**Hand-over note: 12 V power for open-rack servers**

The customer runs a data hall on 380 V DC and needs a DC-DC power shelf that feeds 12 V to a rack's upright busbars. It must be serviceable while the servers run. Volume is 1,000 a year.

**Output and supply**
- 18 kW at 12 V (1,500 A). Losing any one converter or feed must leave 15 kW.
- 380 V arrives at both rear corners on separate 10 A fused feeds, as many as we ask for, half on each side.
- Copper carrying the output: 5 A/mm² at most.

**Rack (given)**
- Open rack, 1OU: 537 ± 1 mm wide, 44.7 mm high at most, 48 mm pitch, carried on side ledges. Fully loaded, it may not sag onto the unit below.
- Each side: two M5 screws 122 mm apart at mid height, and a peg needing a 4.5 mm hole 12 mm behind the front screw.
- The busbar clip takes two upright blades 10 mm thick, 11 mm apart, 1 to 39 mm above the ledge, bare for 54 mm, with a 20° lead-in. Their tips lie 809 mm behind the front screw. It resists entry with 150 N a blade; a misplaced clip can press a tip down with 100 N.
- One RJ45 management port at the rear; an M5 earth lug.

**Service**
- Converters are swapped live from the cold aisle: no tools, 50 N at the hand, neighbours left plugged in. Earth connects first; no power contact parts under load.
- With a converter out, a 12 mm test finger reaches nothing above 60 V.
- A 100 N pull on any input lead must not reach its terminals.
- The empty shelf weighs 20 kg at most.

**Air**
- Clean, dry, 35 °C, front to rear, leaving at most 20 K warmer at full load.

We are an electrical enclosure builder with punching, laser cutting, folding, welding and machining. Suppliers cover stamping, casting, extrusion, turning, plastics, plating, coating, circuit boards and bought electronics.

## Design

**How many converters**

Losing one converter must cost no more than 3 kW of the 18. Five of 3.6 kW leave 14.4 kW, which fails. Six of 3 kW leave exactly 15. Seven also work, but add pins and wiring, and do not divide evenly between two corners.

At 96% efficiency a 3 kW converter draws 3,000 / 0.96 / 380 = 8.2 A, inside the 10 A feed. Each gets its own feed, so a blown fuse stops only one. The converters are bought as plug-in modules, 71 × 40 × 515 mm, each with its own fan.

**Getting 380 V to the front**

The feeds arrive at the rear, where the 12 V contacts also are. Rear contacts for 380 V would make a neat blind plug, but would leave high voltage in an empty bay and need shutters. I plug each feed into the module's front instead.

The wires need a way forward. Modules across the full width would leave only the space over them: 42.3 mm between floor and lid, less 40, is 2.3 mm for a 7 mm wire. So the tray is 444 mm wide with six bays at 73 mm pitch, and a 46.5 mm channel on each side carries three feeds. An empty bay then has no 380 V at its contacts. The price is a loop of wire before each bay, and neighbours' loops must be held aside during a swap.

**Two bars in the air stream**

Each pole collects from six modules on a copper bar 35 mm deep and 15 mm high. Stacked with a 2 mm gap, the bars would block 32 of the 42.3 mm. One behind the other, they block 15. Over the bars, the output plates take another 10 mm of height, on a 60 mm width each.

Short pins stand on the front bar. Long pins from the rear bar pass through 10 mm holes in the front one, inside moulded sleeves. The output plate meets each bar near its middle, so either side brings at most three modules, 750 A. Beside a hole, (15 − 10) × 35 = 175 mm² remains: 4.3 A/mm².

Each module uses two 7 mm pins a pole. At 125 A a pin carries 3.2 A/mm² in its free length and 4.4 in its 6 mm seat. Three glass-filled PBT supports carry the bars on standoffs in the floor.

**From flat bar to upright blade**

The bars lie flat and the clip wants upright blades. A separate blade bolted to a flat plate would add a second 1,500 A joint to each pole. I bend each output bar from one 10 mm copper plate, leaving one joint: four M6 screws over a 60 × 35 mm face, with conical washers and sunk heads so the lid can close.

The plus plate crosses the rear bar. A 1.5 mm relief in that bar and a 0.5 mm epoxy coat on the plate leave 1 mm of air as well.

The bend needs a relief beside it, which cuts the blade to 10 × 22 mm. Alone, this neck would carry 1,500 / 220 = 6.8 A/mm². A 5 × 20 mm copper strap, brazed across it on the outer face, brings it to 1,500 / 320 = 4.7. The strap is 28 mm long, so it laps 9 mm past the neck at each end, and it clears the washers of the spacer's screws. Past it the blade rises to 42.5 mm high, then drops to the clip's 38 mm, giving 3.5 and 3.9 A/mm². A 100 N tip load, 113 mm from the neck, gives 11,300 / (10 × 22² / 6) = 14 MPa even without the strap. That is low for copper, even when the brazing has softened it to yield at some 40 MPa.

Each plate is clamped to a ledge on the rear cover. A 10 mm laminate block between the coated blades sets the 11 mm copper gap and ties both into one beam.

**Seating and releasing a module**

I allow 150 N to mate a module. Its cam lever is 47 mm long and works on a floor pin 10 mm to the side of its pivot. The pull is hardest 8 mm before home, where the pin also stands 5 mm behind the pivot. The arm is then (10² + 5²) / 10 = 12.5 mm, and 150 × 12.5 / 47 = 40 N at the lever's tip. The output pins enter 14 mm before home, but their tapered noses and the socket funnels take up 6 mm. The lever therefore only needs to pull over the last 8.

The earthed guide pin enters at 18.5 mm and the signal tongue, with the enable line, at 7.5. On removal, enable breaks first and earth last. Dividers guide the modules; their flanges and the lever pins fit rebates in the module, so it enters one way up only.

**Steel box, moulded insulators, machined copper**

At 1,000 a year, stamping dies do not pay. Tray, lid, dividers, channels and cover are 1 mm galvanised steel, turret-punched and folded with a 1 mm inside radius. The sheet is too thin to tap, so drawn collars give M3 about four turns. Heads on floor and lid are flush.

Dividers riveted below and screwed above make floor and lid work together against sag. One channel pattern, turned over, serves both sides.

Caps, cable clamps, sleeves, supports and bar clamps are flame-retardant mouldings with draft and no undercuts; small moulds are justified. Main bars are sawn, drilled, reamed, tapped and tinned. Pins are turned and silvered. Output plates are laser-cut, bent, brazed to their straps, machined, silvered and coated, with contact faces masked.

Modules, inlets, plugs, board connectors and fasteners are bought. The backplane carries signals only, and one RJ45 jack that reaches through the rear cover.

**Order of assembly**

1. Clinch standoffs, lever pins and earth stud into the tray; rivet the dividers.
2. Fit backplane, rear cover and bar supports.
3. Press the pins into the bars, join the bars through their sleeves, lower the group behind the dividers, slide it forward and screw it down.
4. Screw both output plates to the spacer, then bolt and clamp them as one.
5. Fit the lid, then the channels over the finished wires, then caps and cable clamps.
6. Fit earth nut and label; load and plug in the modules.

**Check against the brief**

- **18 kW, and 15 kW with one converter or feed lost:** met, 6 × 3 and 5 × 3 kW.
- **10 A feeds:** met, 8.2 A.
- **5 A/mm²:** met by the bars, the pins and the rest of the blades, at 4.4 or less. The neck's 4.7 assumes an even spread: of 1,500 A its plate may carry 5 × 220 = 1,100, so the strap must take 400. Whether its laps pass that must be worked out before release.
- **Width and height:** met as drawn, 537 mm and 44.4 mm over the label; the folds must keep within ± 1 mm and + 0.3 mm.
- **Sag:** to be tested. A full-height unit below leaves 3.3 mm.
- **Rack screws, peg and clip sizes:** met as drawn: screws 122 mm apart, a 4.5 mm peg hole 12 mm behind the first; blades 10 mm thick, 11 apart, 1 to 39 up, bare for 54, lead-in 20°, tips 835 − 26 = 809 back.
- **Clip forces:** 14 MPa at the neck under the 100 N tip load; the whole mounting, under that load and under the entry push of 300 N for both blades, is to be tested.
- **RJ45 and earth lug:** met, by the jack on the backplane and the M5 earth stud.
- **Live swap without tools:** the lever needs none. Neighbours are to stay plugged in, but their wires cross the four outer bays; loops long enough to be held clear of the module have yet to be worked out.
- **50 N at the hand:** 40 N at the lever's tip before friction, but 1,875 / 37 = 51 N if gripped 10 mm nearer the pivot. The lever must grow or the mating force fall; then to be tested.
- **Contact order:** at the rear, earth makes first and enable last. Enable may part only 0.5 mm before the output pins, so the converter's stopping time must be had from its maker, and the signal tongue shortened if that is too long. The 380 V plug has an interlock loop to stop its converter; that this acts before the plug's poles part is to be tested.
- **Test finger:** an empty bay holds only low voltage; the bought 380 V housings are to be tested.
- **100 N lead pull:** to be tested, at the clamps and at the front plugs. Clamp ribs squeeze each 7 mm wire to 5.4 mm, which guards the inlet's terminals. In a front plug that held the wires only by their terminals, a pull could bare 380 V in the aisle. The plug is therefore bought with a screwed bar that grips the wires' jackets, which lengthens it from 56 to 64 mm. Its two screws, at 300 N each, press each wire with 300 N; at a friction of 0.3 on two sides, that holds 2 × 0.3 × 300 = 180 N.
- **20 kg empty:** met, 32.6 kg full less six modules of 2.42 kg is 18.1 kg.
- **20 K air rise:** not shown. At 35 °C, 750 W in 35 l/s gives 750 / (1.15 × 1,005 × 0.035) = 18.5 K. The fans' 6 × 20 W, if the 96% leaves them out, make it 21.5, and the copper adds more. Heat and air flow must be worked out, and stronger fans asked for if they fall short, before it is tested.

Three other points stay open. An empty bay has no flap, so air runs back through it. Its 12 V pins stay live, and a metal tool across them would draw on five converters, 1,250 A, and could burn the hand that holds it. Each shelf therefore has a blank in its box, since a sprung flap would give way to a tool as it does to a module. The blank is the module's own case, front, lever and latch, bought without converter, fan and power contacts and with the grille closed. It locks into the bay as a module does, and stops the air too. A shelf sold with fewer converters gets one for each empty bay. Until a blank is in, only their depth guards the pins: 515 − 14 = 501 mm. Whether that will do during a swap is still to be asked of the buyer. The 8 mm inside radius on 10 mm plate is tight, and the bend must be checked for cracks before silvering.

The model that follows is of a full shelf. I have yet to add the blank to its parts, and that, too, holds up its release.

design.py (build123d, millimetres) builds the pieces and their assembly, and ends with product, the parts list, where each made piece names the folder of its shop programs. Its other words: bodies: what moves as one, the first standing still; joins: how the copies of a body hold; joints: a tree, each at 0 in the pose drawn; after: joints that move first; holds_by: the pair that keeps a setting, or hand, or load; loose: taken away before the rest moves; stops: copies that meet at the end of a range; cables: drawn only; order: each copy with the way it comes from, and how far; show: about six seconds of the product at work; set: formed after fitting; comes_out: pulls right out; in_place: wound, tied or threaded where it sits; yearly: how many are made in a year; spec: the ratings, loads, sizes and flows of such a product; turn: leaves its place by turning; tools: tool points with their payload. Part 1 of 2:

FILE: design.py
"""18 kW DC-DC power shelf: six 3 kW modules, 380 V in, 12 V 1,500 A out. x runs from the front to the rear."""
from math import atan2, cos, degrees, radians, sin, tan

from build123d import *


# Chassis
WIDTH, DEPTH, HEIGHT = 537, 637, 44.3  # open rack 1OU
MID = HEIGHT / 2
SHEET, BEND_R = 1, 1
WALL_Y = 222  # outside of the tray's walls
LIP = 13  # flanges of lid and dividers
BAY = 73
BAYS = [(i - 2.5) * BAY for i in range(6)]
DIVIDERS = [(i - 2) * BAY for i in range(5)]
DIVIDER_L = 515
FIX_X, FIX_Y = [37 + 118 * i for i in range(5)], 8.5  # along a divider, and off its web
FIXINGS = [(x, y + FIX_Y) for y in DIVIDERS for x in FIX_X]
SIDE_X, SIDE_Z = (17, 77, 474, 532), MID - 7  # channel screws, above and below mid height
M3_CLEAR, RIVET_HOLE, SINK_D = 3.4, 3.1, 4.8
SIDE_HOLE = 3.8  # takes up the scatter of the bends between the channel screws
COLLAR_H = 1.1  # with the sheet, four turns of M3
GUIDE_X, GUIDE_L, GUIDE_W, GUIDE_H = 257, 490, 4, 2.5  # rib that guides an outer module
DIMPLE_X, DIMPLE_Y, DIMPLE_D, DIMPLE_H = 22, (-17, 28), 2, 2  # hold a module down, with its lever on the cam pin
STANDOFF_D = 4.2  # M3, self-clinching
CAM_X, CAM_D, CAM_L = 9, STANDOFF_D, 5  # a standoff that a module's lever works on; it also keys the bay
CAM_HOLE = 4.8  # in the divider's foot
CAM_PINS = [(CAM_X, bay - BAY / 2 + FIX_Y) for bay in BAYS]
STOP_W, STOP_L, STOP_Y = 12, 3, 24  # lance behind each module
EAR_END, EAR_Z = 688, 3
STUD_X, STUD_Z, STUD_D = 679, 33, 5  # for an M5 earth lug
RIB_W, RIB_H = 2, 0.5
CROSS_RIB_X, CROSS_RIB_L, BAY_RIBS = 533, 406, ((508, 528), (538, 600))
SLOT_X, SLOT_W = 629, 3
LID_SLOTS = [(s * y, length) for s in (-1, 1) for y, length in ((BAY / 2, 56), (1.5 * BAY, 56), (167, 28))]
LABEL_T, LABEL_R = 0.1, 2
RATING_X, RATING_L, RATING_W = 112, 112, 76

# Side channels: y from the tray's wall outward, z from mid height
CHANNEL_W, CHANNEL_LIP = WIDTH / 2 - WALL_Y, 11
DUCT_Y = CHANNEL_W / 2
LONG_SLOT_X, LONG_SLOT_L, LONG_SLOT_W = 84, 156, 5
RELIEFS, RELIEF_DEEP = ((17, 5), (77, 5), (430, 94), (532, 5)), 3  # through the lips' bends
ACCESS_D, PEG_X, PEG_D = 6, 38, 4.5
RACK_X, RACK_HOLE = (26, 148), 6.4  # M5 nuts for the rack's screws; closed ends keep the screws off the wires
SPARE_D, SPARE_Y, SPARE_HOLES = 4, 38, ((165, -1), (547, 1), (607, 1))
CLAMP_X, CLAMP_L, CLAMP_W, CLAMP_H = 7, 12, 43.5, 19.8  # the pair enters the channel before it bites the wires
CLAMP_Z = SHEET + CLAMP_H - MID
CLAMP_SCREW_Y, CLAMP_FLOOR, CLAMP_WALL, M3_INSERT, INSERT_DEEP = 15.5, 9, 2, 4, 6.5
WIRE_D, WIRE_PITCH, GROOVE = 7, 8.4, 6.6
BITE, BITE_L, BITE_PITCH = 0.6, 2, 6  # two ribs across each groove
DRAFT, ROOT_R = 1, 0.5  # of moulded pieces

# Corner caps: each holds the inlet of three feeds
CAP_L, CAP_WALL, CAP_SCREW_X, WELL_D, WELL_WALL = 53, 2, 23, 9, 1.4
RECESS_L, RECESS_W, RECESS_DEEP = 34, 28, 0.5
SPIGOT_L, SPIGOT_H = 26, HEIGHT - 2 * SHEET - 1  # plugs into the channel, which takes a knock on the cap
SPIGOT_IN, SPIGOT_OUT = SHEET + 0.2, CHANNEL_W - SHEET - 0.4
INLET_W, INLET_H, INLET_IN, INLET_OUT, INLET_RIM, INLET_Y = 36, 32, 20, 8, 2, 20
INLET_PITCH, INLET_ROWS = 10, 22  # the rows of wires pass above and below the screw's well

# Output bars: each is one bent plate under an epoxy coat, and ends in a bare blade
PLATE_T, PLATE_R, PLATE_TOP, SKIN = 10, 8, 41.5, 0.5
PLATE_Z = PLATE_TOP - PLATE_T
BLADE_Y, BLADE_Z, BLADE_H, CREST, BLADE_END, BLADE_CORNER = 5.5, 1, 38, 4.5, 835, 3  # 425 mm2 at the crest for 1,500 A
LEAD_IN, LEAD_ANGLE = 2, 20
FLAT_Y = BLADE_Y + PLATE_T + PLATE_R  # where the bend begins
PAD_Y, PAD_END, FLARE_X, WING_X = 25, 85, 598, 616  # inside the shelf the plate is narrow and lets the air by
PLATE_Y, BEND_X0, BEND_X1, TAPER_X, COAT_END = 205, 640, 722, 653, 781
NOTCH_W, NOTCH_Z = 10, PLATE_Z - PLATE_R - 0.5  # bend relief
STRAP_X, STRAP_Z = BEND_X1 + NOTCH_W / 2, (BLADE_Z + NOTCH_Z) / 2  # middle of the neck that the relief leaves
STRAP_L, STRAP_H, STRAP_T = 28, 20, 5  # adds 100 mm2 to the neck's 220
M6_CLEAR, M4_CLEAR, SEAT_D, SEAT_DEEP = 6.6, 4.5, 14.5, 5.5  # seats for screw heads and conical washers
WARNING_X, WARNING_Y, WARNING_L, WARNING_W = 663, 69, 28, 80

# Insulators that hold the output bars
EXIT_X, EXIT_Y, EXIT_PITCH = 628, (PAD_Y + PLATE_Y) / 2, 150  # middle of a clamp, and its two screws
EXIT_SCREWS = [(EXIT_X, s * EXIT_Y + t * EXIT_PITCH / 2) for s in (1, -1) for t in (-1, 1)]
EXIT_L, EXIT_W, EXIT_T, EXIT_PAD_T, CUP_FLOOR = 184, 18, 1.2, 1, 1.5
SPACER_X, SPACER_Z, SPACER_L, SPACER_H = (BEND_X0 + BEND_X1) / 2, 11, 76, 20
SPACER_SCREWS = [(SPACER_X + (i - 1.5) * 17, (-1) ** i) for i in range(4)]  # x and side: no screw reaches both poles
FILM_T, FILM_L, FILM_W = 0.25, 80, 190  # under the lid, over the plates' screws

# Rear cover
COVER_Y, COVER_LIP, COVER_LEDGE, CLINCH_HOLE = 218.5, 12, 16, 5.4
LEDGE_Z, COVER_RELIEF = PLATE_Z - SKIN - EXIT_PAD_T, 2
COVER_WEB = LEDGE_Z - SHEET - BEND_R - 0.5  # where the reliefs end
LEDGE_Y = (EXIT_Y - EXIT_L / 2, EXIT_Y + EXIT_L / 2)
RISERS = [(-COVER_Y, -LEDGE_Y[1] - COVER_RELIEF), (COVER_RELIEF - LEDGE_Y[0], LEDGE_Y[0] - COVER_RELIEF), (LEDGE_Y[1] + COVER_RELIEF, COVER_Y)]
COVER_SCREW_X, COVER_Z, COVER_EAR_H = DEPTH - 7.2, 15.5, 23
COVER_SCREWS = [(COVER_SCREW_X, y) for y in (-190, -110, -30, 30, 110, 190)]
RISER_SCREWS = [(COVER_SCREW_X, (y0 + y1) / 2) for y0, y1 in RISERS]
JACK_Y, JACK_Z, JACK_W, JACK_H = BAY, 12.5, 16.4, 14.6  # RJ45 jack (IEC 60603-7) for the management bus
VENT, VENT_PITCH, VENT_RISE = 5, 6, 5.2  # honeycomb
VENTS = [(y, COVER_Z + (row - 1.5) * VENT_RISE) for row in range(6) for i in range(-36, 36)
         if abs(y := (i + row % 2 / 2) * VENT_PITCH) < (215 if row < 4 else 16) and abs(y - JACK_Y) > 12]

# Main bars, pins and supports
BAR_L, BAR_W, BAR_H, BAR_GAP = 430, 35, 15, 2
BAR_Z = PLATE_Z - BAR_H
FRONT_X = 522
REAR_X = FRONT_X + BAR_W + BAR_GAP
CROSSING, CROSSING_W = 1.5, 68  # relief where the plus plate crosses the rear bar
PIN_D, PIN_SEAT_D, PIN_SEAT_L, PIN_TIGHT, PIN_Z, PIN_TIP_X = 7, 6, 12, 0.03, BAR_Z + BAR_H / 2, 501
PIN_NOSE, PIN_LEAD = (4, 3), (1, 0.4)  # length and tip diameter; length and depth
PIN_KNURL = (4, 10)  # from the seat's end: keeps the pin fast when it runs warm
PIN_Y = (11.5, 25)
SHORT_PINS = [bay + y for bay in BAYS for y in PIN_Y]
LONG_PINS = [bay - y for bay in BAYS for y in PIN_Y]
REAM_DEEP, DRILL_DEEP, REAM_DRILL = 13, 14, 5.8
APERTURE, SLEEVE_D, SLEEVE_BORE, SLEEVE_FLANGE, SLEEVE_L = 10, 9.8, 7.15, 12.5, BAR_GAP + BAR_W + 1
BOLTS = [(x, y) for x in (9.5, 26.5) for y in (BAY / 2, BAY)]  # from a bar's front face
SUPPORT_Y, SUPPORT_X = DIVIDERS[::2], FRONT_X + BAR_W + BAR_GAP / 2
SUPPORT_W, SUPPORT_DECK, SUPPORT_SCREW, SUPPORT_POST, M4_INSERT = 13, 3, 12, 26, 5
POSTS = [(SUPPORT_X + s * SUPPORT_POST, y) for y in SUPPORT_Y for s in (-1, 1)]
POST_D, POST_H, POST_FLOOR = 7.1, 8, 2  # M4 standoffs, which locate the supports

# Backplane: signals only
BOARD_X0, BOARD_X1, BOARD_W, BOARD_T, BOARD_Z = 521.5, 635.5, 410, 1.6, 4
BOARD_TOP = BOARD_Z + BOARD_T
BOARD_HOLE, POST_HOLE = 3.2, 13.4
HEADER_X, HEADER_W, HEADER_H, HEADER_EAR, HEADER_SCREW_X, HEADER_SCREWS_APART = 536, 20, 6, 3, 528, 28  # bay connector
HEADER_SCREWS = [(HEADER_SCREW_X, bay + s * HEADER_SCREWS_APART / 2) for bay in BAYS for s in (-1, 1)]
BOARD_SCREWS = [(616, y) for y in (-190, -55, 55, 190)]
LEADS, LEAD_D, LEAD_L, LEAD_HOLE = [2 * (i - 3.5) for i in range(8)], 0.6, 2.8, 0.8
EARTH_Y, EARTH_D, EARTH_L = -6, 3, 19  # the guide pin carries the earth and makes first
SIGNAL_Y, SIGNAL_W, SIGNAL_T, SIGNAL_L = 4, 10, 1.2, 8
JACK_PEG_X, JACK_PEG_PITCH, JACK_PEG_D = DEPTH - 7.85, 11.43, 3.2
JACK_L, JACK_LEADS = 18.5, [(-14.2 - 2.54 * (i % 2), 1.27 * (i - 3.5)) for i in range(8)]  # from the jack's face

# Modules
MODULE_L, MODULE_W, MODULE_H, MODULE_FRONT, MODULE_END, CASE_T = 515, 71, 40, 30, 22, 0.8
KEY_W, KEY_H = 13, 4.5  # rebates for the divider's flanges, screws and cam pin: the module goes in one way up only
FAN, FAN_L, FAN_X, FAN_Y = 38, 48, 66, 15
BEZEL_T, GRILLE_X, GRILLE_T, GRILLE_PITCH = 1.5, 18, 2, 5.5
SOCKET_Y, SOCKET_Z = 10.5, 8.7  # takes the bay's plug
PIVOT_X, PIVOT_Y, PIVOT_D = 12, -18, 5
LEVER_L, LEVER_Z, LEVER_T = 47, 20, 3
LEVER_SWING = 60  # the claw has left the pin and the heel meets it; any more moves the module
FORK_Z, FORK_T, HEEL_L, CLAW_L, PRONG = 1.4, 2.8, 12, 12, 3
LATCH_L, LATCH_W, LATCH_H, LATCH_LIFT = 4, 8, 12, 4

# Input plugs as they lie: x, y, angle; and the bows of their blue and black wires, from the plug
PLUG_L, PLUG_W, PLUG_H, CAVITY = 56, 45, 14, 8.5
PLUG_GRIP = 8  # added to the plug's length by the bar that grips the wires' jackets
PLUGS = [(-60, -168, -13), (-62, -104, -4), (-43, -32, 0), (-57, 40, -22), (-54, 113, -14), (-43, 185, -15)]
BOWS = [([(-112, -178, 15), (-105, -208, 23), (-60, -226, 26)], [(-112, -153, 6), (-128, -180, 8), (-100, -214, 15), (-55, -229, 18)]),
        ([(-124, -120, 10), (-146, -150, 14), (-135, -192, 19), (-85, -227, 25)], [(-126, -98, 5), (-150, -135, 5), (-140, -180, 9), (-85, -228, 17)]),
        ([(-116, -58, 9), (-156, -90, 12), (-166, -140, 15), (-135, -208, 19), (-70, -240, 25)], [(-112, -28, 5), (-150, -70, 4), (-163, -135, 5), (-128, -206, 10), (-65, -240, 17)]),
        ([(-142, 80, 7), (-175, 122, 9), (-160, 175, 13), (-120, 213, 19), (-65, 233, 25)], [(-135, 103, 5), (-160, 148, 4), (-140, 195, 6), (-70, 231, 15)]),
        ([(-124, 131, 8), (-151, 178, 13), (-138, 222, 18), (-90, 250, 24)], [(-116, 156, 5), (-140, 198, 5), (-125, 240, 10), (-70, 250, 17)]),
        ([(-103, 207, 11), (-114, 254, 17), (-92, 288, 24), (-50, 280, 27)], [(-100, 228, 4), (-104, 270, 8), (-80, 290, 15), (-45, 275, 19)])]

UP = (Align.CENTER, Align.CENTER, Align.MIN)
DOWN = (Align.CENTER, Align.CENTER, Align.MAX)
REARWARD = (Align.MIN, Align.CENTER, Align.CENTER)
REAR_UP = (Align.MIN, Align.CENTER, Align.MIN)
FLIP = Rot(180, 0, 0)


def on_wall(side, x, y, z):
    """A place on a side wall, with its z axis pointing to the middle of the shelf."""
    return Pos(x, side * y, z) * Rot(side * 90, 0, 0)


def folded(*corners):
    """Section of folded sheet about its middle line."""
    with BuildSketch() as section:
        with BuildLine():
            FilletPolyline(*corners, radius=BEND_R + SHEET / 2)
        trace(line_width=SHEET)
    return section.sketch


def emboss(places, length, width, height):
    """Presses a dimple or round-ended rib out of the sheet's face at each place."""
    with BuildPart() as form:
        with BuildSketch():
            SlotOverall(length + 2 * height, width + 2 * height)
        extrude(amount=height, taper=45)
    with Locations(*places):
        add(form.part)
        add(Pos(Z=-SHEET) * form.part, mode=Mode.SUBTRACT)


def pierce(places, diameter):
    with Locations(*places):
        Cylinder(diameter / 2, 2 * SHEET, mode=Mode.SUBTRACT)


def collar(places):
    """Drawn collars, tapped M3."""
    with Locations(*places):
        Cylinder((3 + SHEET) / 2, COLLAR_H, align=UP)
        Cylinder(3 / 2, 2 * COLLAR_H, mode=Mode.SUBTRACT)


def countersink(places):
    with Locations(*places):
        CounterSinkHole(M3_CLEAR / 2, SINK_D / 2, SHEET, 90)


def make_tray():
    side, inside = WALL_Y - SHEET / 2, WALL_Y - SHEET
    with BuildPart() as tray:
        with BuildSketch(Plane.YZ):
            add(folded((-side, HEIGHT), (-side, SHEET / 2), (side, SHEET / 2), (side, HEIGHT)))
        extrude(amount=EAR_END)
        with Locations((DEPTH, 0, 0)):  # the walls run on as ears for the caps
            Box(EAR_END - DEPTH, 2 * WALL_Y, EAR_Z, align=REAR_UP, mode=Mode.SUBTRACT)
        countersink([Pos(x, y) * FLIP for x, y in FIXINGS + COVER_SCREWS])
        for places, diameter in ((HEADER_SCREWS + BOARD_SCREWS + CAM_PINS, STANDOFF_D), (POSTS, POST_D)):
            pierce([(x, y, SHEET) for x, y in places], diameter)
        with Locations(*[(MODULE_L, y + STOP_Y) for y in BAYS]):
            Box(STOP_L + SHEET / 2, STOP_W, SHEET, align=REAR_UP, mode=Mode.SUBTRACT)
            Box(SHEET, STOP_W, STOP_L + SHEET / 2, align=REAR_UP)
        for s in (-1, 1):
            emboss([on_wall(s, GUIDE_X, inside, MID)], GUIDE_L, GUIDE_W, GUIDE_H)
            pierce([on_wall(s, x, inside, MID + SIDE_Z) for x in SIDE_X], SIDE_HOLE)
            collar([on_wall(s, x, inside, MID - SIDE_Z) for x in SIDE_X] + [on_wall(s, DEPTH + CAP_SCREW_X, inside, MID)])
            countersink([on_wall(s, COVER_SCREW_X, WALL_Y, COVER_Z) * FLIP])
        pierce([on_wall(-1, STUD_X, inside, STUD_Z)], STUD_D)
    return tray.part


def make_lid():
    """The top face lies on z = 0."""
    side, inside = WALL_Y - 1.5 * SHEET, WALL_Y - 2 * SHEET
    with BuildPart() as lid:
        with BuildSketch(Plane.YZ):
            add(folded((-side, -LIP), (-side, -SHEET / 2), (side, -SHEET / 2), (side, -LIP)))
        extrude(amount=DEPTH)
        countersink(FIXINGS + RISER_SCREWS)
        collar([on_wall(s, x, inside, SIDE_Z - MID) for s in (-1, 1) for x in SIDE_X])
        emboss([Pos(DIMPLE_X, bay + y, -SHEET) * FLIP for bay in BAYS for y in DIMPLE_Y], DIMPLE_D, DIMPLE_D, DIMPLE_H)
        emboss([Pos(CROSS_RIB_X, 0, -SHEET) * Rot(180, 0, 90)], CROSS_RIB_L, RIB_W, RIB_H)
        for start, end in BAY_RIBS:
            emboss([Pos((start + end) / 2, y, -SHEET) * FLIP for y in BAYS[1:-1]], end - start, RIB_W, RIB_H)
        for y, length in LID_SLOTS:
            with Locations((SLOT_X, y)):
                Box(SLOT_W, length, SHEET, align=DOWN, mode=Mode.SUBTRACT)
    return lid.part


def make_divider():
    low, high, edge = 1.5 * SHEET, HEIGHT - 1.5 * SHEET, LIP + SHEET / 2
    with BuildPart() as divider:
        with BuildSketch(Plane.YZ):
            add(folded((edge, low), (0, low), (0, high), (edge, high)))
        extrude(amount=DIVIDER_L)
        pierce([(x, FIX_Y, low) for x in FIX_X], RIVET_HOLE)
        pierce([(CAM_X, FIX_Y, low)], CAM_HOLE)
        collar([Pos(x, FIX_Y, high - SHEET / 2) * FLIP for x in FIX_X])
    return divider.part


def make_side_channel():
    """One piece for both sides: the near one is turned over."""
    y0, y1, z = SHEET / 2, CHANNEL_W - SHEET / 2, MID - SHEET / 2
    with BuildPart() as channel:
        with BuildSketch(Plane.YZ):
            add(folded((y0, CHANNEL_LIP - MID), (y0, -z), (y1, -z), (y1, z), (y0, z), (y0, MID - CHANNEL_LIP)))
        extrude(amount=DEPTH)
        with BuildSketch(Plane.XZ):
            with Locations(*[(x, s * SIDE_Z) for x in SIDE_X for s in (-1, 1)]):
                Circle(SIDE_HOLE / 2)
        extrude(amount=-SHEET, mode=Mode.SUBTRACT)
        pierce([on_wall(1, x, y1, s * SIDE_Z) for x in SIDE_X for s in (-1, 1)], ACCESS_D)
        pierce([on_wall(1, x, y1, 0) for x in RACK_X], RACK_HOLE)
        pierce([on_wall(1, PEG_X, y1, 0)], PEG_D)
        with Locations((LONG_SLOT_X, DUCT_Y)):
            Box(LONG_SLOT_L, LONG_SLOT_W, HEIGHT, mode=Mode.SUBTRACT)
        for x, length in RELIEFS:
            with Locations((x, 0, MID), (x, 0, -MID)):
                Box(length, 2 * RELIEF_DEEP, 2 * RELIEF_DEEP, mode=Mode.SUBTRACT)
        pierce([(x, SPARE_Y, s * z) for x, s in SPARE_HOLES], SPARE_D)
        countersink([Pos(CLAMP_X, DUCT_Y + s * CLAMP_SCREW_Y, -MID) * FLIP for s in (-1, 1)])
    return channel.part


def make_rear_cover():
    """Screwed to floor, walls and lid. Two ledges carry the output bars' clamps; beside them it rises to the lid."""
    x, low, side = DEPTH - SHEET / 2, 1.5 * SHEET, WALL_Y - 1.5 * SHEET
    lip, ledge, top = DEPTH - COVER_LIP, LEDGE_Z - SHEET / 2, HEIGHT - 1.5 * SHEET
    ledges = [LEDGE_Y, (-LEDGE_Y[1], -LEDGE_Y[0])]
    with BuildPart() as vent:
        with BuildSketch(Plane.YZ):
            RegularPolygon(VENT / 2, 6, major_radius=False, rotation=30)
        extrude(amount=SHEET, both=True)
    with BuildPart() as cover:
        with BuildSketch(Plane.XZ):
            add(folded((lip, low), (x, low), (x, COVER_WEB)))
        extrude(amount=COVER_Y, both=True)
        for spans, z, end in ((ledges, ledge, DEPTH - COVER_LEDGE), (RISERS, top, lip)):
            for y0, y1 in spans:
                with BuildSketch(Plane.XZ.offset(-y1)):
                    add(folded((x, COVER_Z), (x, z), (end, z)))
                extrude(amount=y1 - y0, dir=(0, -1, 0))
        with BuildSketch(Plane.XY.offset(COVER_Z)):
            add(folded((lip, -side), (x, -side), (x, side), (lip, side)))
        extrude(amount=COVER_EAR_H / 2, both=True)
        pierce([(x, y, ledge) for x, y in EXIT_SCREWS], CLINCH_HOLE)
        collar([(x, y, 2 * SHEET) for x, y in COVER_SCREWS] + [Pos(x, y, top - SHEET / 2) * FLIP for x, y in RISER_SCREWS]
               + [on_wall(s, COVER_SCREW_X, side - SHEET / 2, COVER_Z) for s in (-1, 1)])
        with Locations((x, JACK_Y, JACK_Z)):
            Box(SHEET, JACK_W, JACK_H, mode=Mode.SUBTRACT)
        with Locations(*[(x, y, z) for y, z in VENTS]):
            add(vent.part, mode=Mode.SUBTRACT)
    return cover.part


def spigot_block():
    with BuildPart() as block:
        with BuildSketch(), Locations((CAP_WALL - CAP_SCREW_X, 0)):
            Rectangle(SPIGOT_L + CAP_WALL, SPIGOT_H, align=(Align.MAX, Align.CENTER))
        extrude(amount=SPIGOT_OUT, taper=DRAFT)
    return block.part


def cap_block():
    with BuildPart() as block:
        with BuildSketch(), Locations((CAP_L / 2 - CAP_SCREW_X, 0)):
            RectangleRounded(CAP_L, HEIGHT, CAP_WALL)
        extrude(amount=CHANNEL_W, taper=DRAFT)
    return block.part

def make_corner_cap():
    """Open side on z = 0, screw on the axis. The inlet slides into the rear wall; the wires leave through the spigot."""
    middle = (CAP_L / 2 - CAP_SCREW_X, 0)
    with BuildPart() as cap:
        add(cap_block())
        fillet(cap.edges().group_by(Axis.Z)[-1], 1)
        with BuildSketch(), Locations(middle):
            RectangleRounded(CAP_L - 2 * CAP_WALL, HEIGHT - 2 * CAP_WALL, 1.5)
        extrude(amount=CHANNEL_W - CAP_WALL, taper=DRAFT, mode=Mode.SUBTRACT)
        with BuildSketch():
            Circle(WELL_D / 2 + WELL_WALL)
        extrude(amount=CHANNEL_W - CAP_WALL, taper=-DRAFT)
        fillet(cap.faces().filter_by(Plane.XY).sort_by(Axis.Z)[-2].edges(), ROOT_R)
        with BuildSketch(Plane.XY.offset(CAP_WALL)):
            Circle(WELL_D / 2)
        extrude(amount=CHANNEL_W, taper=-DRAFT, mode=Mode.SUBTRACT)
        with BuildSketch(Plane.XY.offset(CHANNEL_W)), Locations(middle):
            RectangleRounded(RECESS_L, RECESS_W, 3)
        extrude(amount=-RECESS_DEEP, mode=Mode.SUBTRACT)
        Cylinder(M3_CLEAR / 2, CAP_WALL, align=UP, mode=Mode.SUBTRACT)
        add(spigot_block().split(Plane.XY.offset(SPIGOT_IN)))
        with BuildSketch(), Locations((2 * CAP_WALL - CAP_SCREW_X, 0)):
            Rectangle(2 * SPIGOT_L, SPIGOT_H - 2 * CAP_WALL, align=(Align.MAX, Align.CENTER))
        extrude(amount=SPIGOT_OUT - CAP_WALL, taper=DRAFT, mode=Mode.SUBTRACT)
        with BuildSketch(Plane.XY.offset(INLET_Y + INLET_W / 2 + 0.1)), Locations((CAP_L - CAP_SCREW_X, 0)):
            Rectangle(4 * CAP_WALL, INLET_H + 0.2)
        extrude(amount=-CHANNEL_W, taper=-DRAFT / 2, mode=Mode.SUBTRACT)
    return cap.part


def wire_grooves(length):
    """Each groove takes one wire; with its mate it grips a pair, and its ribs bite into the jackets."""
    with BuildPart() as grooves:
        with BuildSketch(Plane.YZ), GridLocations(WIRE_PITCH, 0, 3, 1):
            SlotOverall(2 * GROOVE, GROOVE, rotation=90)
        extrude(amount=length / 2, both=True)
        with GridLocations(BITE_PITCH, 0, 2, 1):
            Box(BITE_L, CLAMP_W, CLAMP_H, mode=Mode.SUBTRACT)
        with BuildSketch(Plane.YZ), GridLocations(WIRE_PITCH, 0, 3, 1):
            SlotOverall(2 * (GROOVE - BITE), GROOVE - 2 * BITE, rotation=90)
        extrude(amount=length / 2, both=True)
    return grooves.part


def make_cable_clamp():
    """One of two like halves; the joint lies on z = 0. The far half takes the inserts."""
    with BuildPart() as clamp:
        with BuildSketch():
            RectangleRounded(CLAMP_L, CLAMP_W, 1)
        extrude(amount=CLAMP_H, taper=DRAFT)
        add(wire_grooves(CLAMP_L), mode=Mode.SUBTRACT)
        with BuildSketch(Plane.XY.offset(CLAMP_FLOOR)):
            RectangleRounded(CLAMP_L - 2 * CLAMP_WALL - 1, CLAMP_W - 2 * CLAMP_WALL - 1, 2)
        extrude(amount=CLAMP_H, taper=-DRAFT, mode=Mode.SUBTRACT)
        fillet(clamp.faces().filter_by(Plane.XY).group_by(Axis.Z)[-2].edges(), ROOT_R)
        with Locations((0, 0, CLAMP_FLOOR)), GridLocations(0, 2 * CLAMP_SCREW_Y, 1, 2):
            CounterBoreHole(M3_CLEAR / 2, M3_INSERT / 2, INSERT_DEEP)
    return clamp.part


def drilled(diameter, depth):
    """A blind hole down z, with the point of a 140 degree drill."""
    with BuildPart() as hole:
        with BuildSketch(Plane.XZ):
            Polygon((0, 0), (0, -depth - 0.182 * diameter), (diameter / 2, -depth), (diameter / 2, 0), align=None)
        revolve(axis=Axis.Z)
    return hole.part


def main_bar(pins, side):
    """Front face on x = 0, underside on z = 0; the output bar is bolted on to the given side."""
    with BuildPart() as bar:
        Box(BAR_W, BAR_L, BAR_H, align=REAR_UP)
        with Locations(*[Pos(0, y, PIN_Z - BAR_Z) * Rot(0, -90, 0) for y in pins]):
            add(drilled(REAM_DRILL, DRILL_DEEP), mode=Mode.SUBTRACT)
            Cylinder(PIN_SEAT_D / 2, REAM_DEEP, align=DOWN, mode=Mode.SUBTRACT)
        with Locations(*[(x, side * y) for x, y in BOLTS]):
            Hole(6 / 2)  # M6
        with Locations(*[(support_screw_x(side), y) for y in SUPPORT_Y]):
            Hole(M4_CLEAR / 2)
    return bar.part


def support_screw_x(side):
    return BAR_W / 2 + side * ((BAR_W + BAR_GAP) / 2 - SUPPORT_SCREW)


def make_front_bar():
    with BuildPart() as bar:
        add(main_bar(SHORT_PINS, 1))
        with BuildSketch(Plane.YZ), Locations(*[(y, PIN_Z - BAR_Z) for y in LONG_PINS]):
            Circle(APERTURE / 2)
        extrude(amount=BAR_W, mode=Mode.SUBTRACT)
    return bar.part


def make_rear_bar():
    with BuildPart() as bar:
        add(main_bar(LONG_PINS, -1))
        with Locations((0, (PAD_Y + PAD_END) / 2, BAR_H - CROSSING)):
            Box(BAR_W, CROSSING_W, CROSSING, align=REAR_UP, mode=Mode.SUBTRACT)
    return bar.part


def pin(length):
    """Shoulder on z = 0, seat below it."""
    seat, (nose_l, nose_d), (lead_l, lead_r) = (PIN_SEAT_D + PIN_TIGHT) / 2, PIN_NOSE, PIN_LEAD
    with BuildPart() as body:
        with BuildSketch(Plane.XZ):
            Polygon((0, -PIN_SEAT_L), (seat - lead_r, -PIN_SEAT_L), (seat, lead_l - PIN_SEAT_L), (seat, 0), (PIN_D / 2, 0),
                    (PIN_D / 2, length - nose_l), (nose_d / 2, length), (0, length), align=None)
        revolve(axis=Axis.Z)
    return body.part


def make_short_pin():
    return pin(FRONT_X - PIN_TIP_X)


def make_long_pin():
    return pin(REAR_X - PIN_TIP_X)


def make_pin_sleeve():
    """The flange keeps the two bars apart."""
    with BuildPart() as sleeve:
        Cylinder(SLEEVE_FLANGE / 2, BAR_GAP, align=UP)
        with BuildSketch(Plane.XY.offset(BAR_GAP)):
            Circle(SLEEVE_D / 2)
        extrude(amount=SLEEVE_L - BAR_GAP, taper=DRAFT / 2)
        with BuildSketch(Plane.XY.offset(SLEEVE_L)):
            Circle(SLEEVE_BORE / 2)
        extrude(amount=-SLEEVE_L, taper=-DRAFT / 2, mode=Mode.SUBTRACT)
    return sleeve.part


def support_wells():
    """Room for the heads of the screws that hold a support on its standoffs."""
    with BuildPart() as wells:
        with BuildSketch(Plane.XY.offset(POST_H + POST_FLOOR + SUPPORT_DECK - BAR_Z)), GridLocations(2 * SUPPORT_POST, 0, 2, 1):
            Circle(8.4 / 2)
        extrude(amount=BAR_Z - POST_H - POST_FLOOR, taper=-DRAFT)
    return wells.part


def make_bar_support():
    """The deck's underside lies on z = 0. The legs pass through the backplane and stand on the floor, each round a standoff."""
    deck, reach = BAR_Z - SUPPORT_DECK, BAR_W + BAR_GAP / 2 + 0.3
    legs, bosses = deck - SHEET, deck - BOARD_TOP - 1.5
    with BuildPart() as support:
        Box(2 * (reach + 2), SUPPORT_W, SUPPORT_DECK, align=UP)
        with Locations((0, 0, SUPPORT_DECK)):
            Box(BAR_GAP - 0.2, SUPPORT_W, 2.5, align=UP)
            with GridLocations(2 * (reach + 1), 0, 2, 1):
                Box(2, SUPPORT_W, 2.5, align=UP)
        for x, outside, height in ((SUPPORT_SCREW, 2 * M4_INSERT, bosses), (SUPPORT_POST, SUPPORT_W - 0.4, legs)):
            with BuildSketch(), GridLocations(2 * x, 0, 2, 1):
                Circle(outside / 2)
            extrude(amount=-height, taper=DRAFT)
        with BuildSketch():
            Rectangle(2 * SUPPORT_POST, 2.4)
        extrude(amount=-bosses, taper=DRAFT)
        add(support_wells(), mode=Mode.SUBTRACT)
        with BuildSketch(Plane.XY.offset(POST_H - deck)), GridLocations(2 * SUPPORT_POST, 0, 2, 1):
            Circle(POST_D / 2 + 0.05)
        extrude(amount=-POST_H, taper=-DRAFT / 2, mode=Mode.SUBTRACT)
        for x, diameter in ((SUPPORT_SCREW, M4_INSERT), (SUPPORT_POST, M4_CLEAR)):
            with GridLocations(2 * x, 0, 2, 1):
                Hole(diameter / 2)
    return support.part


def plate_outline(front):
    return [(BEND_X0, FLAT_Y), (BEND_X0, PAD_Y), (front, PAD_Y), (front, PAD_END), (FLARE_X, PAD_END), (WING_X, PLATE_Y),
            (TAPER_X, PLATE_Y), (BEND_X1, FLAT_Y)]


def blade_outline():
    """x and height. The bare end slides into the clip that the rack's maker bolts to its busbars."""
    low, top, bend, rise, c = BLADE_Z, BLADE_Z + BLADE_H, PLATE_Z - PLATE_R, BEND_X1 + NOTCH_W, BLADE_CORNER
    return [(BEND_X0, bend), (BEND_X0, low), (BLADE_END - c, low), (BLADE_END, low + c), (BLADE_END, top - c), (BLADE_END - c, top),
            (COAT_END - 2, top), (COAT_END - 2 - c, top + CREST), (rise + c, top + CREST), (rise, top + CREST - c), (rise, NOTCH_Z + c),
            (rise - c, NOTCH_Z), (BEND_X1, NOTCH_Z), (BEND_X1, bend)]


def plate_seats(front):
    """The screws into the main bar, and those of the clamp."""
    return [(front + x, y) for x, y in BOLTS] + EXIT_SCREWS[:2]


def spacer_holes(side):
    return [on_wall(1, x, BLADE_Y + PLATE_T / 2, SPACER_Z) for x, s in SPACER_SCREWS if s == side]


def bent_plate(front):
    y, z = BLADE_Y + PLATE_T / 2, PLATE_Z + PLATE_T / 2
    with BuildPart() as plate:
        with BuildSketch(Plane.XY.offset(PLATE_Z)):
            Polygon(*plate_outline(front), align=None)
        extrude(amount=PLATE_T, dir=(0, 0, 1))
        with BuildSketch(Plane.YZ.offset(BEND_X0)):
            with BuildLine():
                RadiusArc((y, PLATE_Z - PLATE_R), (FLAT_Y, z), PLATE_R + PLATE_T / 2)
            trace(line_width=PLATE_T)
        extrude(amount=BEND_X1 - BEND_X0, dir=(1, 0, 0))
        with BuildSketch(Plane.XZ.offset(-BLADE_Y)):
            Polygon(*blade_outline(), align=None)
        extrude(amount=PLATE_T, dir=(0, 1, 0))
    return plate.part


def output_plate(front, side):
    run = LEAD_IN / tan(radians(LEAD_ANGLE))
    with BuildPart() as plate:
        add(bent_plate(front))
        with Locations(*[(x, y, PLATE_TOP) for x, y in plate_seats(front)]):
            CounterBoreHole(M6_CLEAR / 2, SEAT_D / 2, SEAT_DEEP, PLATE_T)
        with Locations(*spacer_holes(side)):
            Hole(M4_CLEAR / 2, PLATE_T)
        with BuildSketch():
            Polygon((BLADE_END - run, BLADE_Y), (BLADE_END, BLADE_Y), (BLADE_END, BLADE_Y + LEAD_IN), align=None)
            mirror(about=Plane.XZ.offset(-BLADE_Y - PLATE_T / 2))
        extrude(amount=HEIGHT, both=True, mode=Mode.SUBTRACT)
    return plate.part


def make_plus_plate():
    return output_plate(FRONT_X, 1)


def make_minus_plate():
    return mirror(output_plate(REAR_X, -1), Plane.XZ)


def output_coat(front, side):
    """Epoxy powder, fused on in a fluidised bed. The bolting face, the screws' seats and the blade's end are masked."""
    core = bent_plate(front)
    with BuildPart() as coat:
        add(core)
        offset(amount=SKIN, kind=Kind.INTERSECTION)
        add(core, mode=Mode.SUBTRACT)
        with Locations((front + BAR_W / 2, 0, PLATE_Z)):
            Box(BAR_W + BAR_GAP, BAR_L, PLATE_T, align=DOWN, mode=Mode.SUBTRACT)
        with Locations(*[(x, y, PLATE_TOP + SKIN) for x, y in plate_seats(front)]):
            CounterBoreHole(M6_CLEAR / 2, SEAT_D / 2, SEAT_DEEP, 2 * PLATE_T)
        with Locations(*spacer_holes(side)):
            Hole(M4_CLEAR / 2, PLATE_T)
        with Locations(on_wall(1, STRAP_X, BLADE_Y + PLATE_T, STRAP_Z) * FLIP):  # over the neck's strap
            Box(STRAP_L + 2 * SKIN, STRAP_H + 2 * SKIN, STRAP_T + SKIN, align=UP)
            Box(STRAP_L, STRAP_H, STRAP_T, align=UP, mode=Mode.SUBTRACT)
        split(bisect_by=Plane.YZ.offset(COAT_END), keep=Keep.BOTTOM)
    return coat.part


def make_red_coat():
    return output_coat(FRONT_X, 1)


def make_blue_coat():
    return mirror(output_coat(REAR_X, -1), Plane.XZ)


def clamp_cups():
    """Room for the heads of an output bar's clamp screws."""
    with BuildPart() as cups:
        with BuildSketch(), GridLocations(EXIT_PITCH, 0, 2, 1):
            Circle(10.6 / 2)
        extrude(amount=EXIT_T + SKIN + SEAT_DEEP - CUP_FLOOR, taper=DRAFT)
    return cups.part


def make_bar_clamp():
    """Upside down, with the face under the lid on z = 0. Cups and bushes keep the earthed screws off the copper."""
    seat = EXIT_T + SKIN + SEAT_DEEP
    with BuildPart() as clamp:
        add(sticker(EXIT_L, EXIT_W, EXIT_T))
        for z, outside, height in ((0, SEAT_D - 0.8, seat), (seat, M6_CLEAR - 0.2, PLATE_T - SEAT_DEEP)):
            with BuildSketch(Plane.XY.offset(z)), GridLocations(EXIT_PITCH, 0, 2, 1):
                Circle(outside / 2)
            extrude(amount=height, taper=DRAFT / 2)
        add(clamp_cups(), mode=Mode.SUBTRACT)
        with GridLocations(EXIT_PITCH, 0, 2, 1):
            Hole(4.3 / 2)
    return clamp.part


def make_bar_pad():
    with BuildPart() as pad:
        add(sticker(EXIT_L, EXIT_W, EXIT_PAD_T))
        with GridLocations(EXIT_PITCH, 0, 2, 1):
            Hole(M4_CLEAR / 2)
    return pad.part


def make_neck_strap():
    """Brazed across the neck of either output plate, on its outer face."""
    with BuildPart() as strap:
        Box(STRAP_L, STRAP_H, STRAP_T, align=UP)
    return strap.part


def make_blade_spacer():
    """Sets the gap between the poles, and joins the two bars into one beam across the shelf."""
    with BuildPart() as spacer:
        Box(SPACER_L, SPACER_H, 2 * (BLADE_Y - SKIN))
        with Locations(*[(x - SPACER_X, 0) for x, _ in SPACER_SCREWS]):
            Hole(4 / 2)  # M4
    return spacer.part


def sticker(length, width, thickness):
    with BuildPart() as film:
        with BuildSketch():
            RectangleRounded(length, width, LABEL_R)
        extrude(amount=thickness)
    return film.part


def make_rating_label():
    return sticker(RATING_L, RATING_W, LABEL_T)


def make_warning_label():
    return sticker(WARNING_L, WARNING_W, LABEL_T)


def make_bolt_film():
    return sticker(FILM_L, FILM_W, FILM_T)


def make_backplane():
    with BuildPart() as board:
        with BuildSketch():
            with Locations((BOARD_X0, 0)):
                Rectangle(BOARD_X1 - BOARD_X0, BOARD_W, align=(Align.MIN, Align.CENTER))
            with Locations(*HEADER_SCREWS, *BOARD_SCREWS):
                Circle(BOARD_HOLE / 2, mode=Mode.SUBTRACT)
            with Locations(*POSTS):
                Circle(POST_HOLE / 2, mode=Mode.SUBTRACT)
            with Locations(*[(HEADER_X, bay + y) for bay in BAYS for y in LEADS]):
                Circle(LEAD_HOLE / 2, mode=Mode.SUBTRACT)
            with Locations((JACK_PEG_X, JACK_Y)), GridLocations(0, JACK_PEG_PITCH, 1, 2):
                Circle(JACK_PEG_D / 2, mode=Mode.SUBTRACT)
            with Locations(*[(DEPTH + x, JACK_Y + y) for x, y in JACK_LEADS]):
                Circle(LEAD_HOLE / 2, mode=Mode.SUBTRACT)
        extrude(amount=BOARD_T)
    return board.part


def make_bay_connector():
    """Guide pin and signal tongue. Two screws take the mating force, and the earth, to the tray's standoffs."""
    face = MODULE_L + 0.5
    with BuildPart() as connector:
        with Locations((face, 0)):
            Box(HEADER_X + 4 - face, HEADER_W, HEADER_H, align=REAR_UP)
        with Locations((HEADER_SCREW_X, 0)):
            Box(8, HEADER_SCREWS_APART + 8, HEADER_EAR, align=UP)
            with GridLocations(0, HEADER_SCREWS_APART, 1, 2):
                Hole(BOARD_HOLE / 2)
        with Locations(Pos(face, EARTH_Y, HEADER_H / 2) * Rot(0, -90, 0)):
            Cylinder(EARTH_D / 2, EARTH_L - 3, align=UP)
            with Locations((0, 0, EARTH_L - 3)):
                Cone(EARTH_D / 2, 0.5, 3, align=UP)
        with Locations((face - SIGNAL_L, SIGNAL_Y, HEADER_H / 2)):
            Box(SIGNAL_L, SIGNAL_W, SIGNAL_T, align=REARWARD)
        with Locations(*[(HEADER_X, y) for y in LEADS]):
            Cylinder(LEAD_D / 2, LEAD_L, align=DOWN)
    return connector.part


def make_management_jack():
    """RJ45. Stands on the backplane, with its face on x = 0."""
    with BuildPart() as jack:
        with Locations((-JACK_L, 0)):
            Box(JACK_L, JACK_W - 0.4, JACK_H - 1, align=REAR_UP)
        with Locations((-12, 0, 3)):
            Box(12, 11.8, 7, align=REAR_UP, mode=Mode.SUBTRACT)
        with Locations((JACK_PEG_X - DEPTH, 0)), GridLocations(0, JACK_PEG_PITCH, 1, 2):
            Cylinder(JACK_PEG_D / 2 - 0.1, LEAD_L, align=DOWN)
        with Locations(*JACK_LEADS):
            Cylinder(LEAD_D / 2, LEAD_L, align=DOWN)
    return jack.part


def make_feed_inlet():
    """Three feeds, plus in the lower row. The cap's wall lies between its two rims, with its outer face on x = 0."""
    with BuildPart() as inlet:
        with Locations((-INLET_IN, 0)):
            Box(INLET_IN + INLET_OUT, INLET_W, INLET_H, align=REARWARD)
        with Locations((0, 0), (-CAP_WALL - 1.6, 0)):
            Box(1.5, INLET_W + 2 * INLET_RIM, INLET_H + 2 * INLET_RIM, align=REARWARD)
        with BuildSketch(Plane.YZ.offset(INLET_OUT)):
            with GridLocations(INLET_PITCH, INLET_ROWS, 3, 2):  # shrouded contacts
                RectangleRounded(7.5, 7, 1)
                Circle(1.5, mode=Mode.SUBTRACT)
            with Locations((INLET_PITCH / 2, 0)):  # key
                Rectangle(8, 4)
        extrude(amount=-12, mode=Mode.SUBTRACT)
        with BuildSketch(Plane.YZ.offset(-INLET_IN)), GridLocations(INLET_PITCH, INLET_ROWS, 3, 2):
            Circle(WIRE_D / 2)
        extrude(amount=3, mode=Mode.SUBTRACT)
    return inlet.part


def module_section():
    with BuildSketch() as section:
        Rectangle(MODULE_W, MODULE_H, align=(Align.CENTER, Align.MIN))
        with Locations((-MODULE_W / 2, 0), (-MODULE_W / 2, MODULE_H - KEY_H)):
            Rectangle(KEY_W, KEY_H, align=Align.MIN, mode=Mode.SUBTRACT)
    return section.sketch


def make_module_case():
    with BuildPart() as case:
        with BuildSketch(Plane.YZ.offset(MODULE_FRONT)):
            add(module_section())
            offset(amount=-CASE_T, kind=Kind.INTERSECTION, mode=Mode.SUBTRACT)
        extrude(amount=MODULE_L - MODULE_FRONT - MODULE_END)
        with BuildSketch(Plane.YZ.offset(FAN_X)):  # the fan's bulkhead
            add(module_section())
            with Locations((FAN_Y, MODULE_H / 2)):
                Rectangle(FAN - 1, FAN - 1, mode=Mode.SUBTRACT)
        extrude(amount=-CASE_T)
        with Locations((FAN_X + FAN_L + 20, 0, KEY_H + CASE_T / 2)):  # the converter's board and parts
            Box(MODULE_L - 190, MODULE_W - CASE_T, 12, align=REAR_UP)
    return case.part

def make_module_front():
    """Lever and latch lie in a recess before the grille; under the lever is the socket for the bay's plug."""
    inside, socket = MODULE_W / 2 - BEZEL_T, Plane(Pos(GRILLE_X, SOCKET_Y, SOCKET_Z) * Plane.YZ.location)
    with BuildSketch(Plane.YZ) as room:
        add(module_section())
        offset(amount=-BEZEL_T, kind=Kind.INTERSECTION)
    with BuildPart() as front:
        with BuildSketch(Plane.YZ):
            add(module_section())
        extrude(amount=MODULE_FRONT)
        extrude(room.sketch, amount=GRILLE_X, mode=Mode.SUBTRACT)
        extrude(Pos(X=GRILLE_X + GRILLE_T) * room.sketch, amount=MODULE_FRONT, mode=Mode.SUBTRACT)
        with BuildSketch(Plane.YZ):
            with Locations((0, MODULE_H / 2 + 2)), GridLocations(GRILLE_PITCH, GRILLE_PITCH, 12, 6):
                Rectangle(VENT, VENT)
            add(room.sketch_local, mode=Mode.INTERSECT)
        extrude(amount=MODULE_FRONT, mode=Mode.SUBTRACT)
        with BuildSketch(socket):
            Rectangle(PLUG_W - 1, PLUG_H + 1)
        extrude(amount=PLUG_L / 2 + 2)
        with BuildSketch(socket):
            Rectangle(PLUG_W - 3.6, PLUG_H - 1.6)
        extrude(amount=PLUG_L / 2, mode=Mode.SUBTRACT)
        with BuildSketch(socket.offset(PLUG_L / 2)), GridLocations(CAVITY, 0, 5, 1):
            Rectangle(1, 4)
        extrude(amount=-PLUG_L / 4)
        with Locations((0, PIVOT_Y - CLAW_L / 2, FORK_Z - 0.2)):
            Box(MODULE_FRONT - 3, CLAW_L + 10, FORK_T + 0.4, align=REAR_UP, mode=Mode.SUBTRACT)
        with Locations((PIVOT_X, PIVOT_Y)):
            Hole(PIVOT_D / 2 + 0.05)
        with Locations((1, inside, LEVER_Z - 0.5)):
            Box(LATCH_L - 2, 2, LATCH_H + LATCH_LIFT, align=REAR_UP, mode=Mode.SUBTRACT)
    return front.part

def make_module_handle():
    """Cam lever, pivot on the axis. On the bay's cam pin the claw draws the module home, and the heel pries it out."""
    rear, hub = GRILLE_X - PIVOT_X - 2, PIVOT_D / 2 + 2
    shut = degrees(atan2(CAM_X - PIVOT_X, BAY / 2 - FIX_Y + PIVOT_Y))
    with BuildPart() as handle:
        with Locations((0, 0, 0.2)):
            Cylinder(PIVOT_D / 2, MODULE_H - 0.4, align=UP)
        for angle, side, face, length in ((shut, 1, CAM_D / 2 + 0.1, CLAW_L), (shut - LEVER_SWING, -1, CAM_D / 2, HEEL_L)):
            with BuildSketch(Plane.XY.offset(FORK_Z).rotated((0, 0, angle))):
                Circle(hub)
                Polygon(*[(side * x, y) for x, y in ((face, 0), (face, -length), (face + PRONG, 1 - length), (hub, 0))][::side], align=None)
            extrude(amount=FORK_T, dir=(0, 0, 1))
        with BuildSketch(Plane.XY.offset(LEVER_Z)):
            with Locations((-PIVOT_X, -rear)):
                RectangleRounded(PIVOT_X + rear, LEVER_L + rear, 3, align=Align.MIN)
            with Locations((-PIVOT_X, LEVER_L - 4)):  # notch for the latch
                Rectangle(LATCH_L + 0.2, 4, align=Align.MIN, mode=Mode.SUBTRACT)
            with Locations(((rear - PIVOT_X) / 2 + 1, LEVER_L - 20)):
                SlotOverall(24, 8, rotation=90, mode=Mode.SUBTRACT)
        extrude(amount=LEVER_T)
    return handle.part


def make_module_latch():
    """Stands before the lever's tip. Pushed up, it stays there on its detent and shows that the module is unlocked."""
    with BuildPart() as latch:
        Box(LATCH_L, LATCH_W, LATCH_H, align=(Align.MIN, Align.MAX, Align.MIN))
        with Locations((1, 0)):
            Box(LATCH_L - 2, 1, LATCH_H, align=Align.MIN)
        with Locations((0, 0, LATCH_H)):
            Box(3, LATCH_W, 4, align=Align.MAX)
    return latch.part


def make_module_fan():
    with BuildPart() as fan:
        with BuildSketch(Plane.YZ):
            Rectangle(FAN, FAN)
            Circle(FAN / 2 - 0.8, mode=Mode.SUBTRACT)
            Circle(9)
            with PolarLocations(FAN / 4, 5):
                Rectangle(FAN / 2 - 1, 1)
        extrude(amount=FAN_L)
    return fan.part


def make_module_connector():
    """The module's rear end, on x = 0: vents, and floating sockets for the bars' pins, the guide pin and the signal tongue."""
    rear, contact_z = Rot(0, 90, 0), BOARD_TOP + HEADER_H / 2 - SHEET
    tongue = Pos(0, SIGNAL_Y, contact_z) * rear
    with BuildPart() as end:
        with BuildSketch(Plane.YZ):
            add(module_section())
            for y, z, width, height in ((-23.5, 11, 21, 10), (23.5, 9.5, 21, 14), (0, 14.5, 23, 5), (6.5, 34, 55, 9), (0, 23, 11, 9)):
                with Locations((y, z)):
                    Rectangle(width, height, mode=Mode.SUBTRACT)
        extrude(amount=-MODULE_END)
        with Locations(*[Pos(0, s * y, PIN_Z - SHEET) * rear for s in (-1, 1) for y in PIN_Y]):
            CounterSinkHole(PIN_D / 2 + 0.02, PIN_D / 2 + 1.5, MODULE_END - 2, 70)
        with Locations(Pos(0, EARTH_Y, contact_z) * rear):
            CounterSinkHole(EARTH_D / 2 + 0.03, EARTH_D / 2 + 1.5, MODULE_END - 2, 70)
        with BuildSketch(tongue):
            Rectangle(SIGNAL_T, SIGNAL_W + 0.1)  # the contacts lie on both faces
        extrude(amount=-SIGNAL_L - 1, mode=Mode.SUBTRACT)
        with BuildSketch(tongue):
            Rectangle(SIGNAL_T + 2, SIGNAL_W + 2)
        extrude(amount=-1.5, taper=35, mode=Mode.SUBTRACT)
    return end.part


def make_input_plug():
    """Five cavities: the poles outside, an interlock loop inside. Wires enter from -x. Contacts and keys are not drawn."""
    with BuildPart() as plug:
        with BuildSketch(Plane.YZ.offset(PLUG_GRIP)), Locations((0, PLUG_H / 2)):
            RectangleRounded(PLUG_W, PLUG_H, 1.5)
        extrude(amount=-PLUG_L / 2 - PLUG_GRIP)
        with BuildSketch(Plane.YZ.offset(PLUG_GRIP)), Locations((0, PLUG_H / 2)):
            Rectangle(PLUG_W - 4, PLUG_H - 6)
            with GridLocations(CAVITY, 0, 5, 1):
                RectangleRounded(CAVITY - 1.5, PLUG_H - 2, 1.5)
                Rectangle(3, 5, mode=Mode.SUBTRACT)
        extrude(amount=PLUG_L / 2)
        with BuildSketch(Plane.YZ.offset(-PLUG_L / 2)), Locations((0, PLUG_H / 2)), GridLocations(CAVITY, 0, 5, 1):
            Circle(WIRE_D / 2)
        extrude(amount=3, mode=Mode.SUBTRACT)
        with BuildSketch(Plane.XZ), Locations((PLUG_GRIP, 0)):  # latch
            Polygon((-20, PLUG_H), (-4, PLUG_H), (-4, PLUG_H + 1), (10, PLUG_H + 1), (10, PLUG_H + 2.5), (-20, PLUG_H + 3.5), align=None)
        extrude(amount=5, both=True)
        with Locations((7 - PLUG_L / 2, 0, PLUG_H)):  # bar that grips the wires' jackets, with room for its two screws
            Box(12, PLUG_W - 3, 2, align=UP)
            with GridLocations(0, 23, 1, 2):
                Cylinder(2.2, 2, align=UP, mode=Mode.SUBTRACT)
    return plug.part


def cross_recess(top, size):
    with Locations((0, 0, top)):
        Box(size, size / 4, size / 2, align=DOWN, mode=Mode.SUBTRACT)
        Box(size / 4, size, size / 2, align=DOWN, mode=Mode.SUBTRACT)


def make_pan_screw(d, length, head_d, head_h):
    with BuildPart() as screw:
        Cylinder(head_d / 2, head_h, align=UP)
        fillet(screw.edges().sort_by(Axis.Z)[-1], head_h / 2)
        Cylinder(d / 2, length, align=DOWN)
        cross_recess(head_h, head_d / 2)
    return screw.part


def make_flush_screw(length):
    """Undercut head, for thin sheet."""
    with BuildPart() as screw:
        Cone(M3_CLEAR / 2, SINK_D / 2, (SINK_D - M3_CLEAR) / 2, align=DOWN)
        Cylinder(3 / 2, length, align=DOWN)
        cross_recess(0, 2.4)
    return screw.part


def make_rivet():
    """Blind, as set from below through two sheets."""
    with BuildPart() as rivet:
        Cone(3 / 2, SINK_D / 2, (SINK_D - 3) / 2, align=DOWN)
        Cylinder(3 / 2, 2 * SHEET, align=DOWN)
        with Locations((0, 0, -2 * SHEET)):
            Cylinder(4.2 / 2, 2.2, align=DOWN)
    return rivet.part


def make_button_screw(d, length, head_d, head_h, key):
    with BuildPart() as screw:
        Cylinder(head_d / 2, head_h, align=UP)
        fillet(screw.edges().sort_by(Axis.Z)[-1], head_h - 0.6)
        Cylinder(d / 2, length, align=DOWN)
        with BuildSketch(Plane.XY.offset(head_h)):
            RegularPolygon(key / 2, 6, major_radius=False)
        extrude(amount=-key / 2, mode=Mode.SUBTRACT)
    return screw.part


def make_clinch_nut(d, shank, outside, height, closed=False):
    """The body stands on z = 0."""
    with BuildPart() as nut:
        Cylinder(outside / 2, height, align=UP)
        Cylinder(shank / 2, 0.9, align=DOWN)
        with Locations((0, 0, height - closed)):
            Cylinder(d / 2, 2 * height, align=DOWN, mode=Mode.SUBTRACT)
    return nut.part


def make_ring(bore, outside, height, align=UP):
    with BuildPart() as ring:
        Cylinder(outside / 2, height, align=align)
        Hole(bore / 2)
    return ring.part


def make_nut(d, flats, height):
    with BuildPart() as nut:
        with BuildSketch():
            RegularPolygon(flats / 2, 6, major_radius=False)
            Circle(d / 2, mode=Mode.SUBTRACT)
        extrude(amount=height)
    return nut.part


def make_stud(d, length):
    with BuildPart() as stud:
        Cylinder(d / 2, length, align=UP)
    return stud.part


def inlet_place(side):
    """In the cap's rear wall, which leans by its draft."""
    return Pos(DEPTH + CAP_L, side * WALL_Y, MID) * Rot(Z=side * DRAFT) * Pos(Y=side * INLET_Y)


if __name__ == "__main__":
    channels = [Pos(0, -WALL_Y, MID) * FLIP, Pos(0, WALL_Y, MID)]
    clamps = [channel * Pos(CLAMP_X, DUCT_Y, CLAMP_Z) for channel in channels]
    clamp_screws = [clamp * Pos(Y=s * CLAMP_SCREW_Y) for clamp in clamps for s in (-1, 1)]
    caps = [on_wall(s, DEPTH + CAP_SCREW_X, WALL_Y, MID) * FLIP for s in (-1, 1)]
    bays = [Pos(0, y, SHEET) for y in BAYS]
    stud = on_wall(-1, STUD_X, WALL_Y, STUD_Z)
    forward = Rot(0, -90, 0)
    bolts = [Pos(front + x, s * y, PLATE_TOP - SEAT_DEEP) for front, s in ((FRONT_X, 1), (REAR_X, -1)) for x, y in BOLTS]
    bar_screws = [Pos(SUPPORT_X + s * SUPPORT_SCREW, y) for y in SUPPORT_Y for s in (-1, 1)]
    spacer_screws = [on_wall(s, x, BLADE_Y + PLATE_T + SKIN, SPACER_Z) * FLIP for x, s in SPACER_SCREWS]
    cover_screws = [Pos(x, y) for x, y in COVER_SCREWS] + [on_wall(s, COVER_SCREW_X, WALL_Y, COVER_Z) for s in (-1, 1)]

    divider, channel, cap, clamp = make_divider(), make_side_channel(), make_corner_cap(), make_cable_clamp()
    short_pin, long_pin, sleeve, support = make_short_pin(), make_long_pin(), make_pin_sleeve(), make_bar_support()
    bar_clamp, bar_pad, warning, strap = make_bar_clamp(), make_bar_pad(), make_warning_label(), make_neck_strap()
    connector, inlet, plug = make_bay_connector(), make_feed_inlet(), make_input_plug()
    case, front, handle = make_module_case(), make_module_front(), make_module_handle()
    latch, fan, rear = make_module_latch(), make_module_fan(), make_module_connector()
    cover_screw, lid_screw, clamp_screw = (make_flush_screw(length) for length in (3, 4, 30))
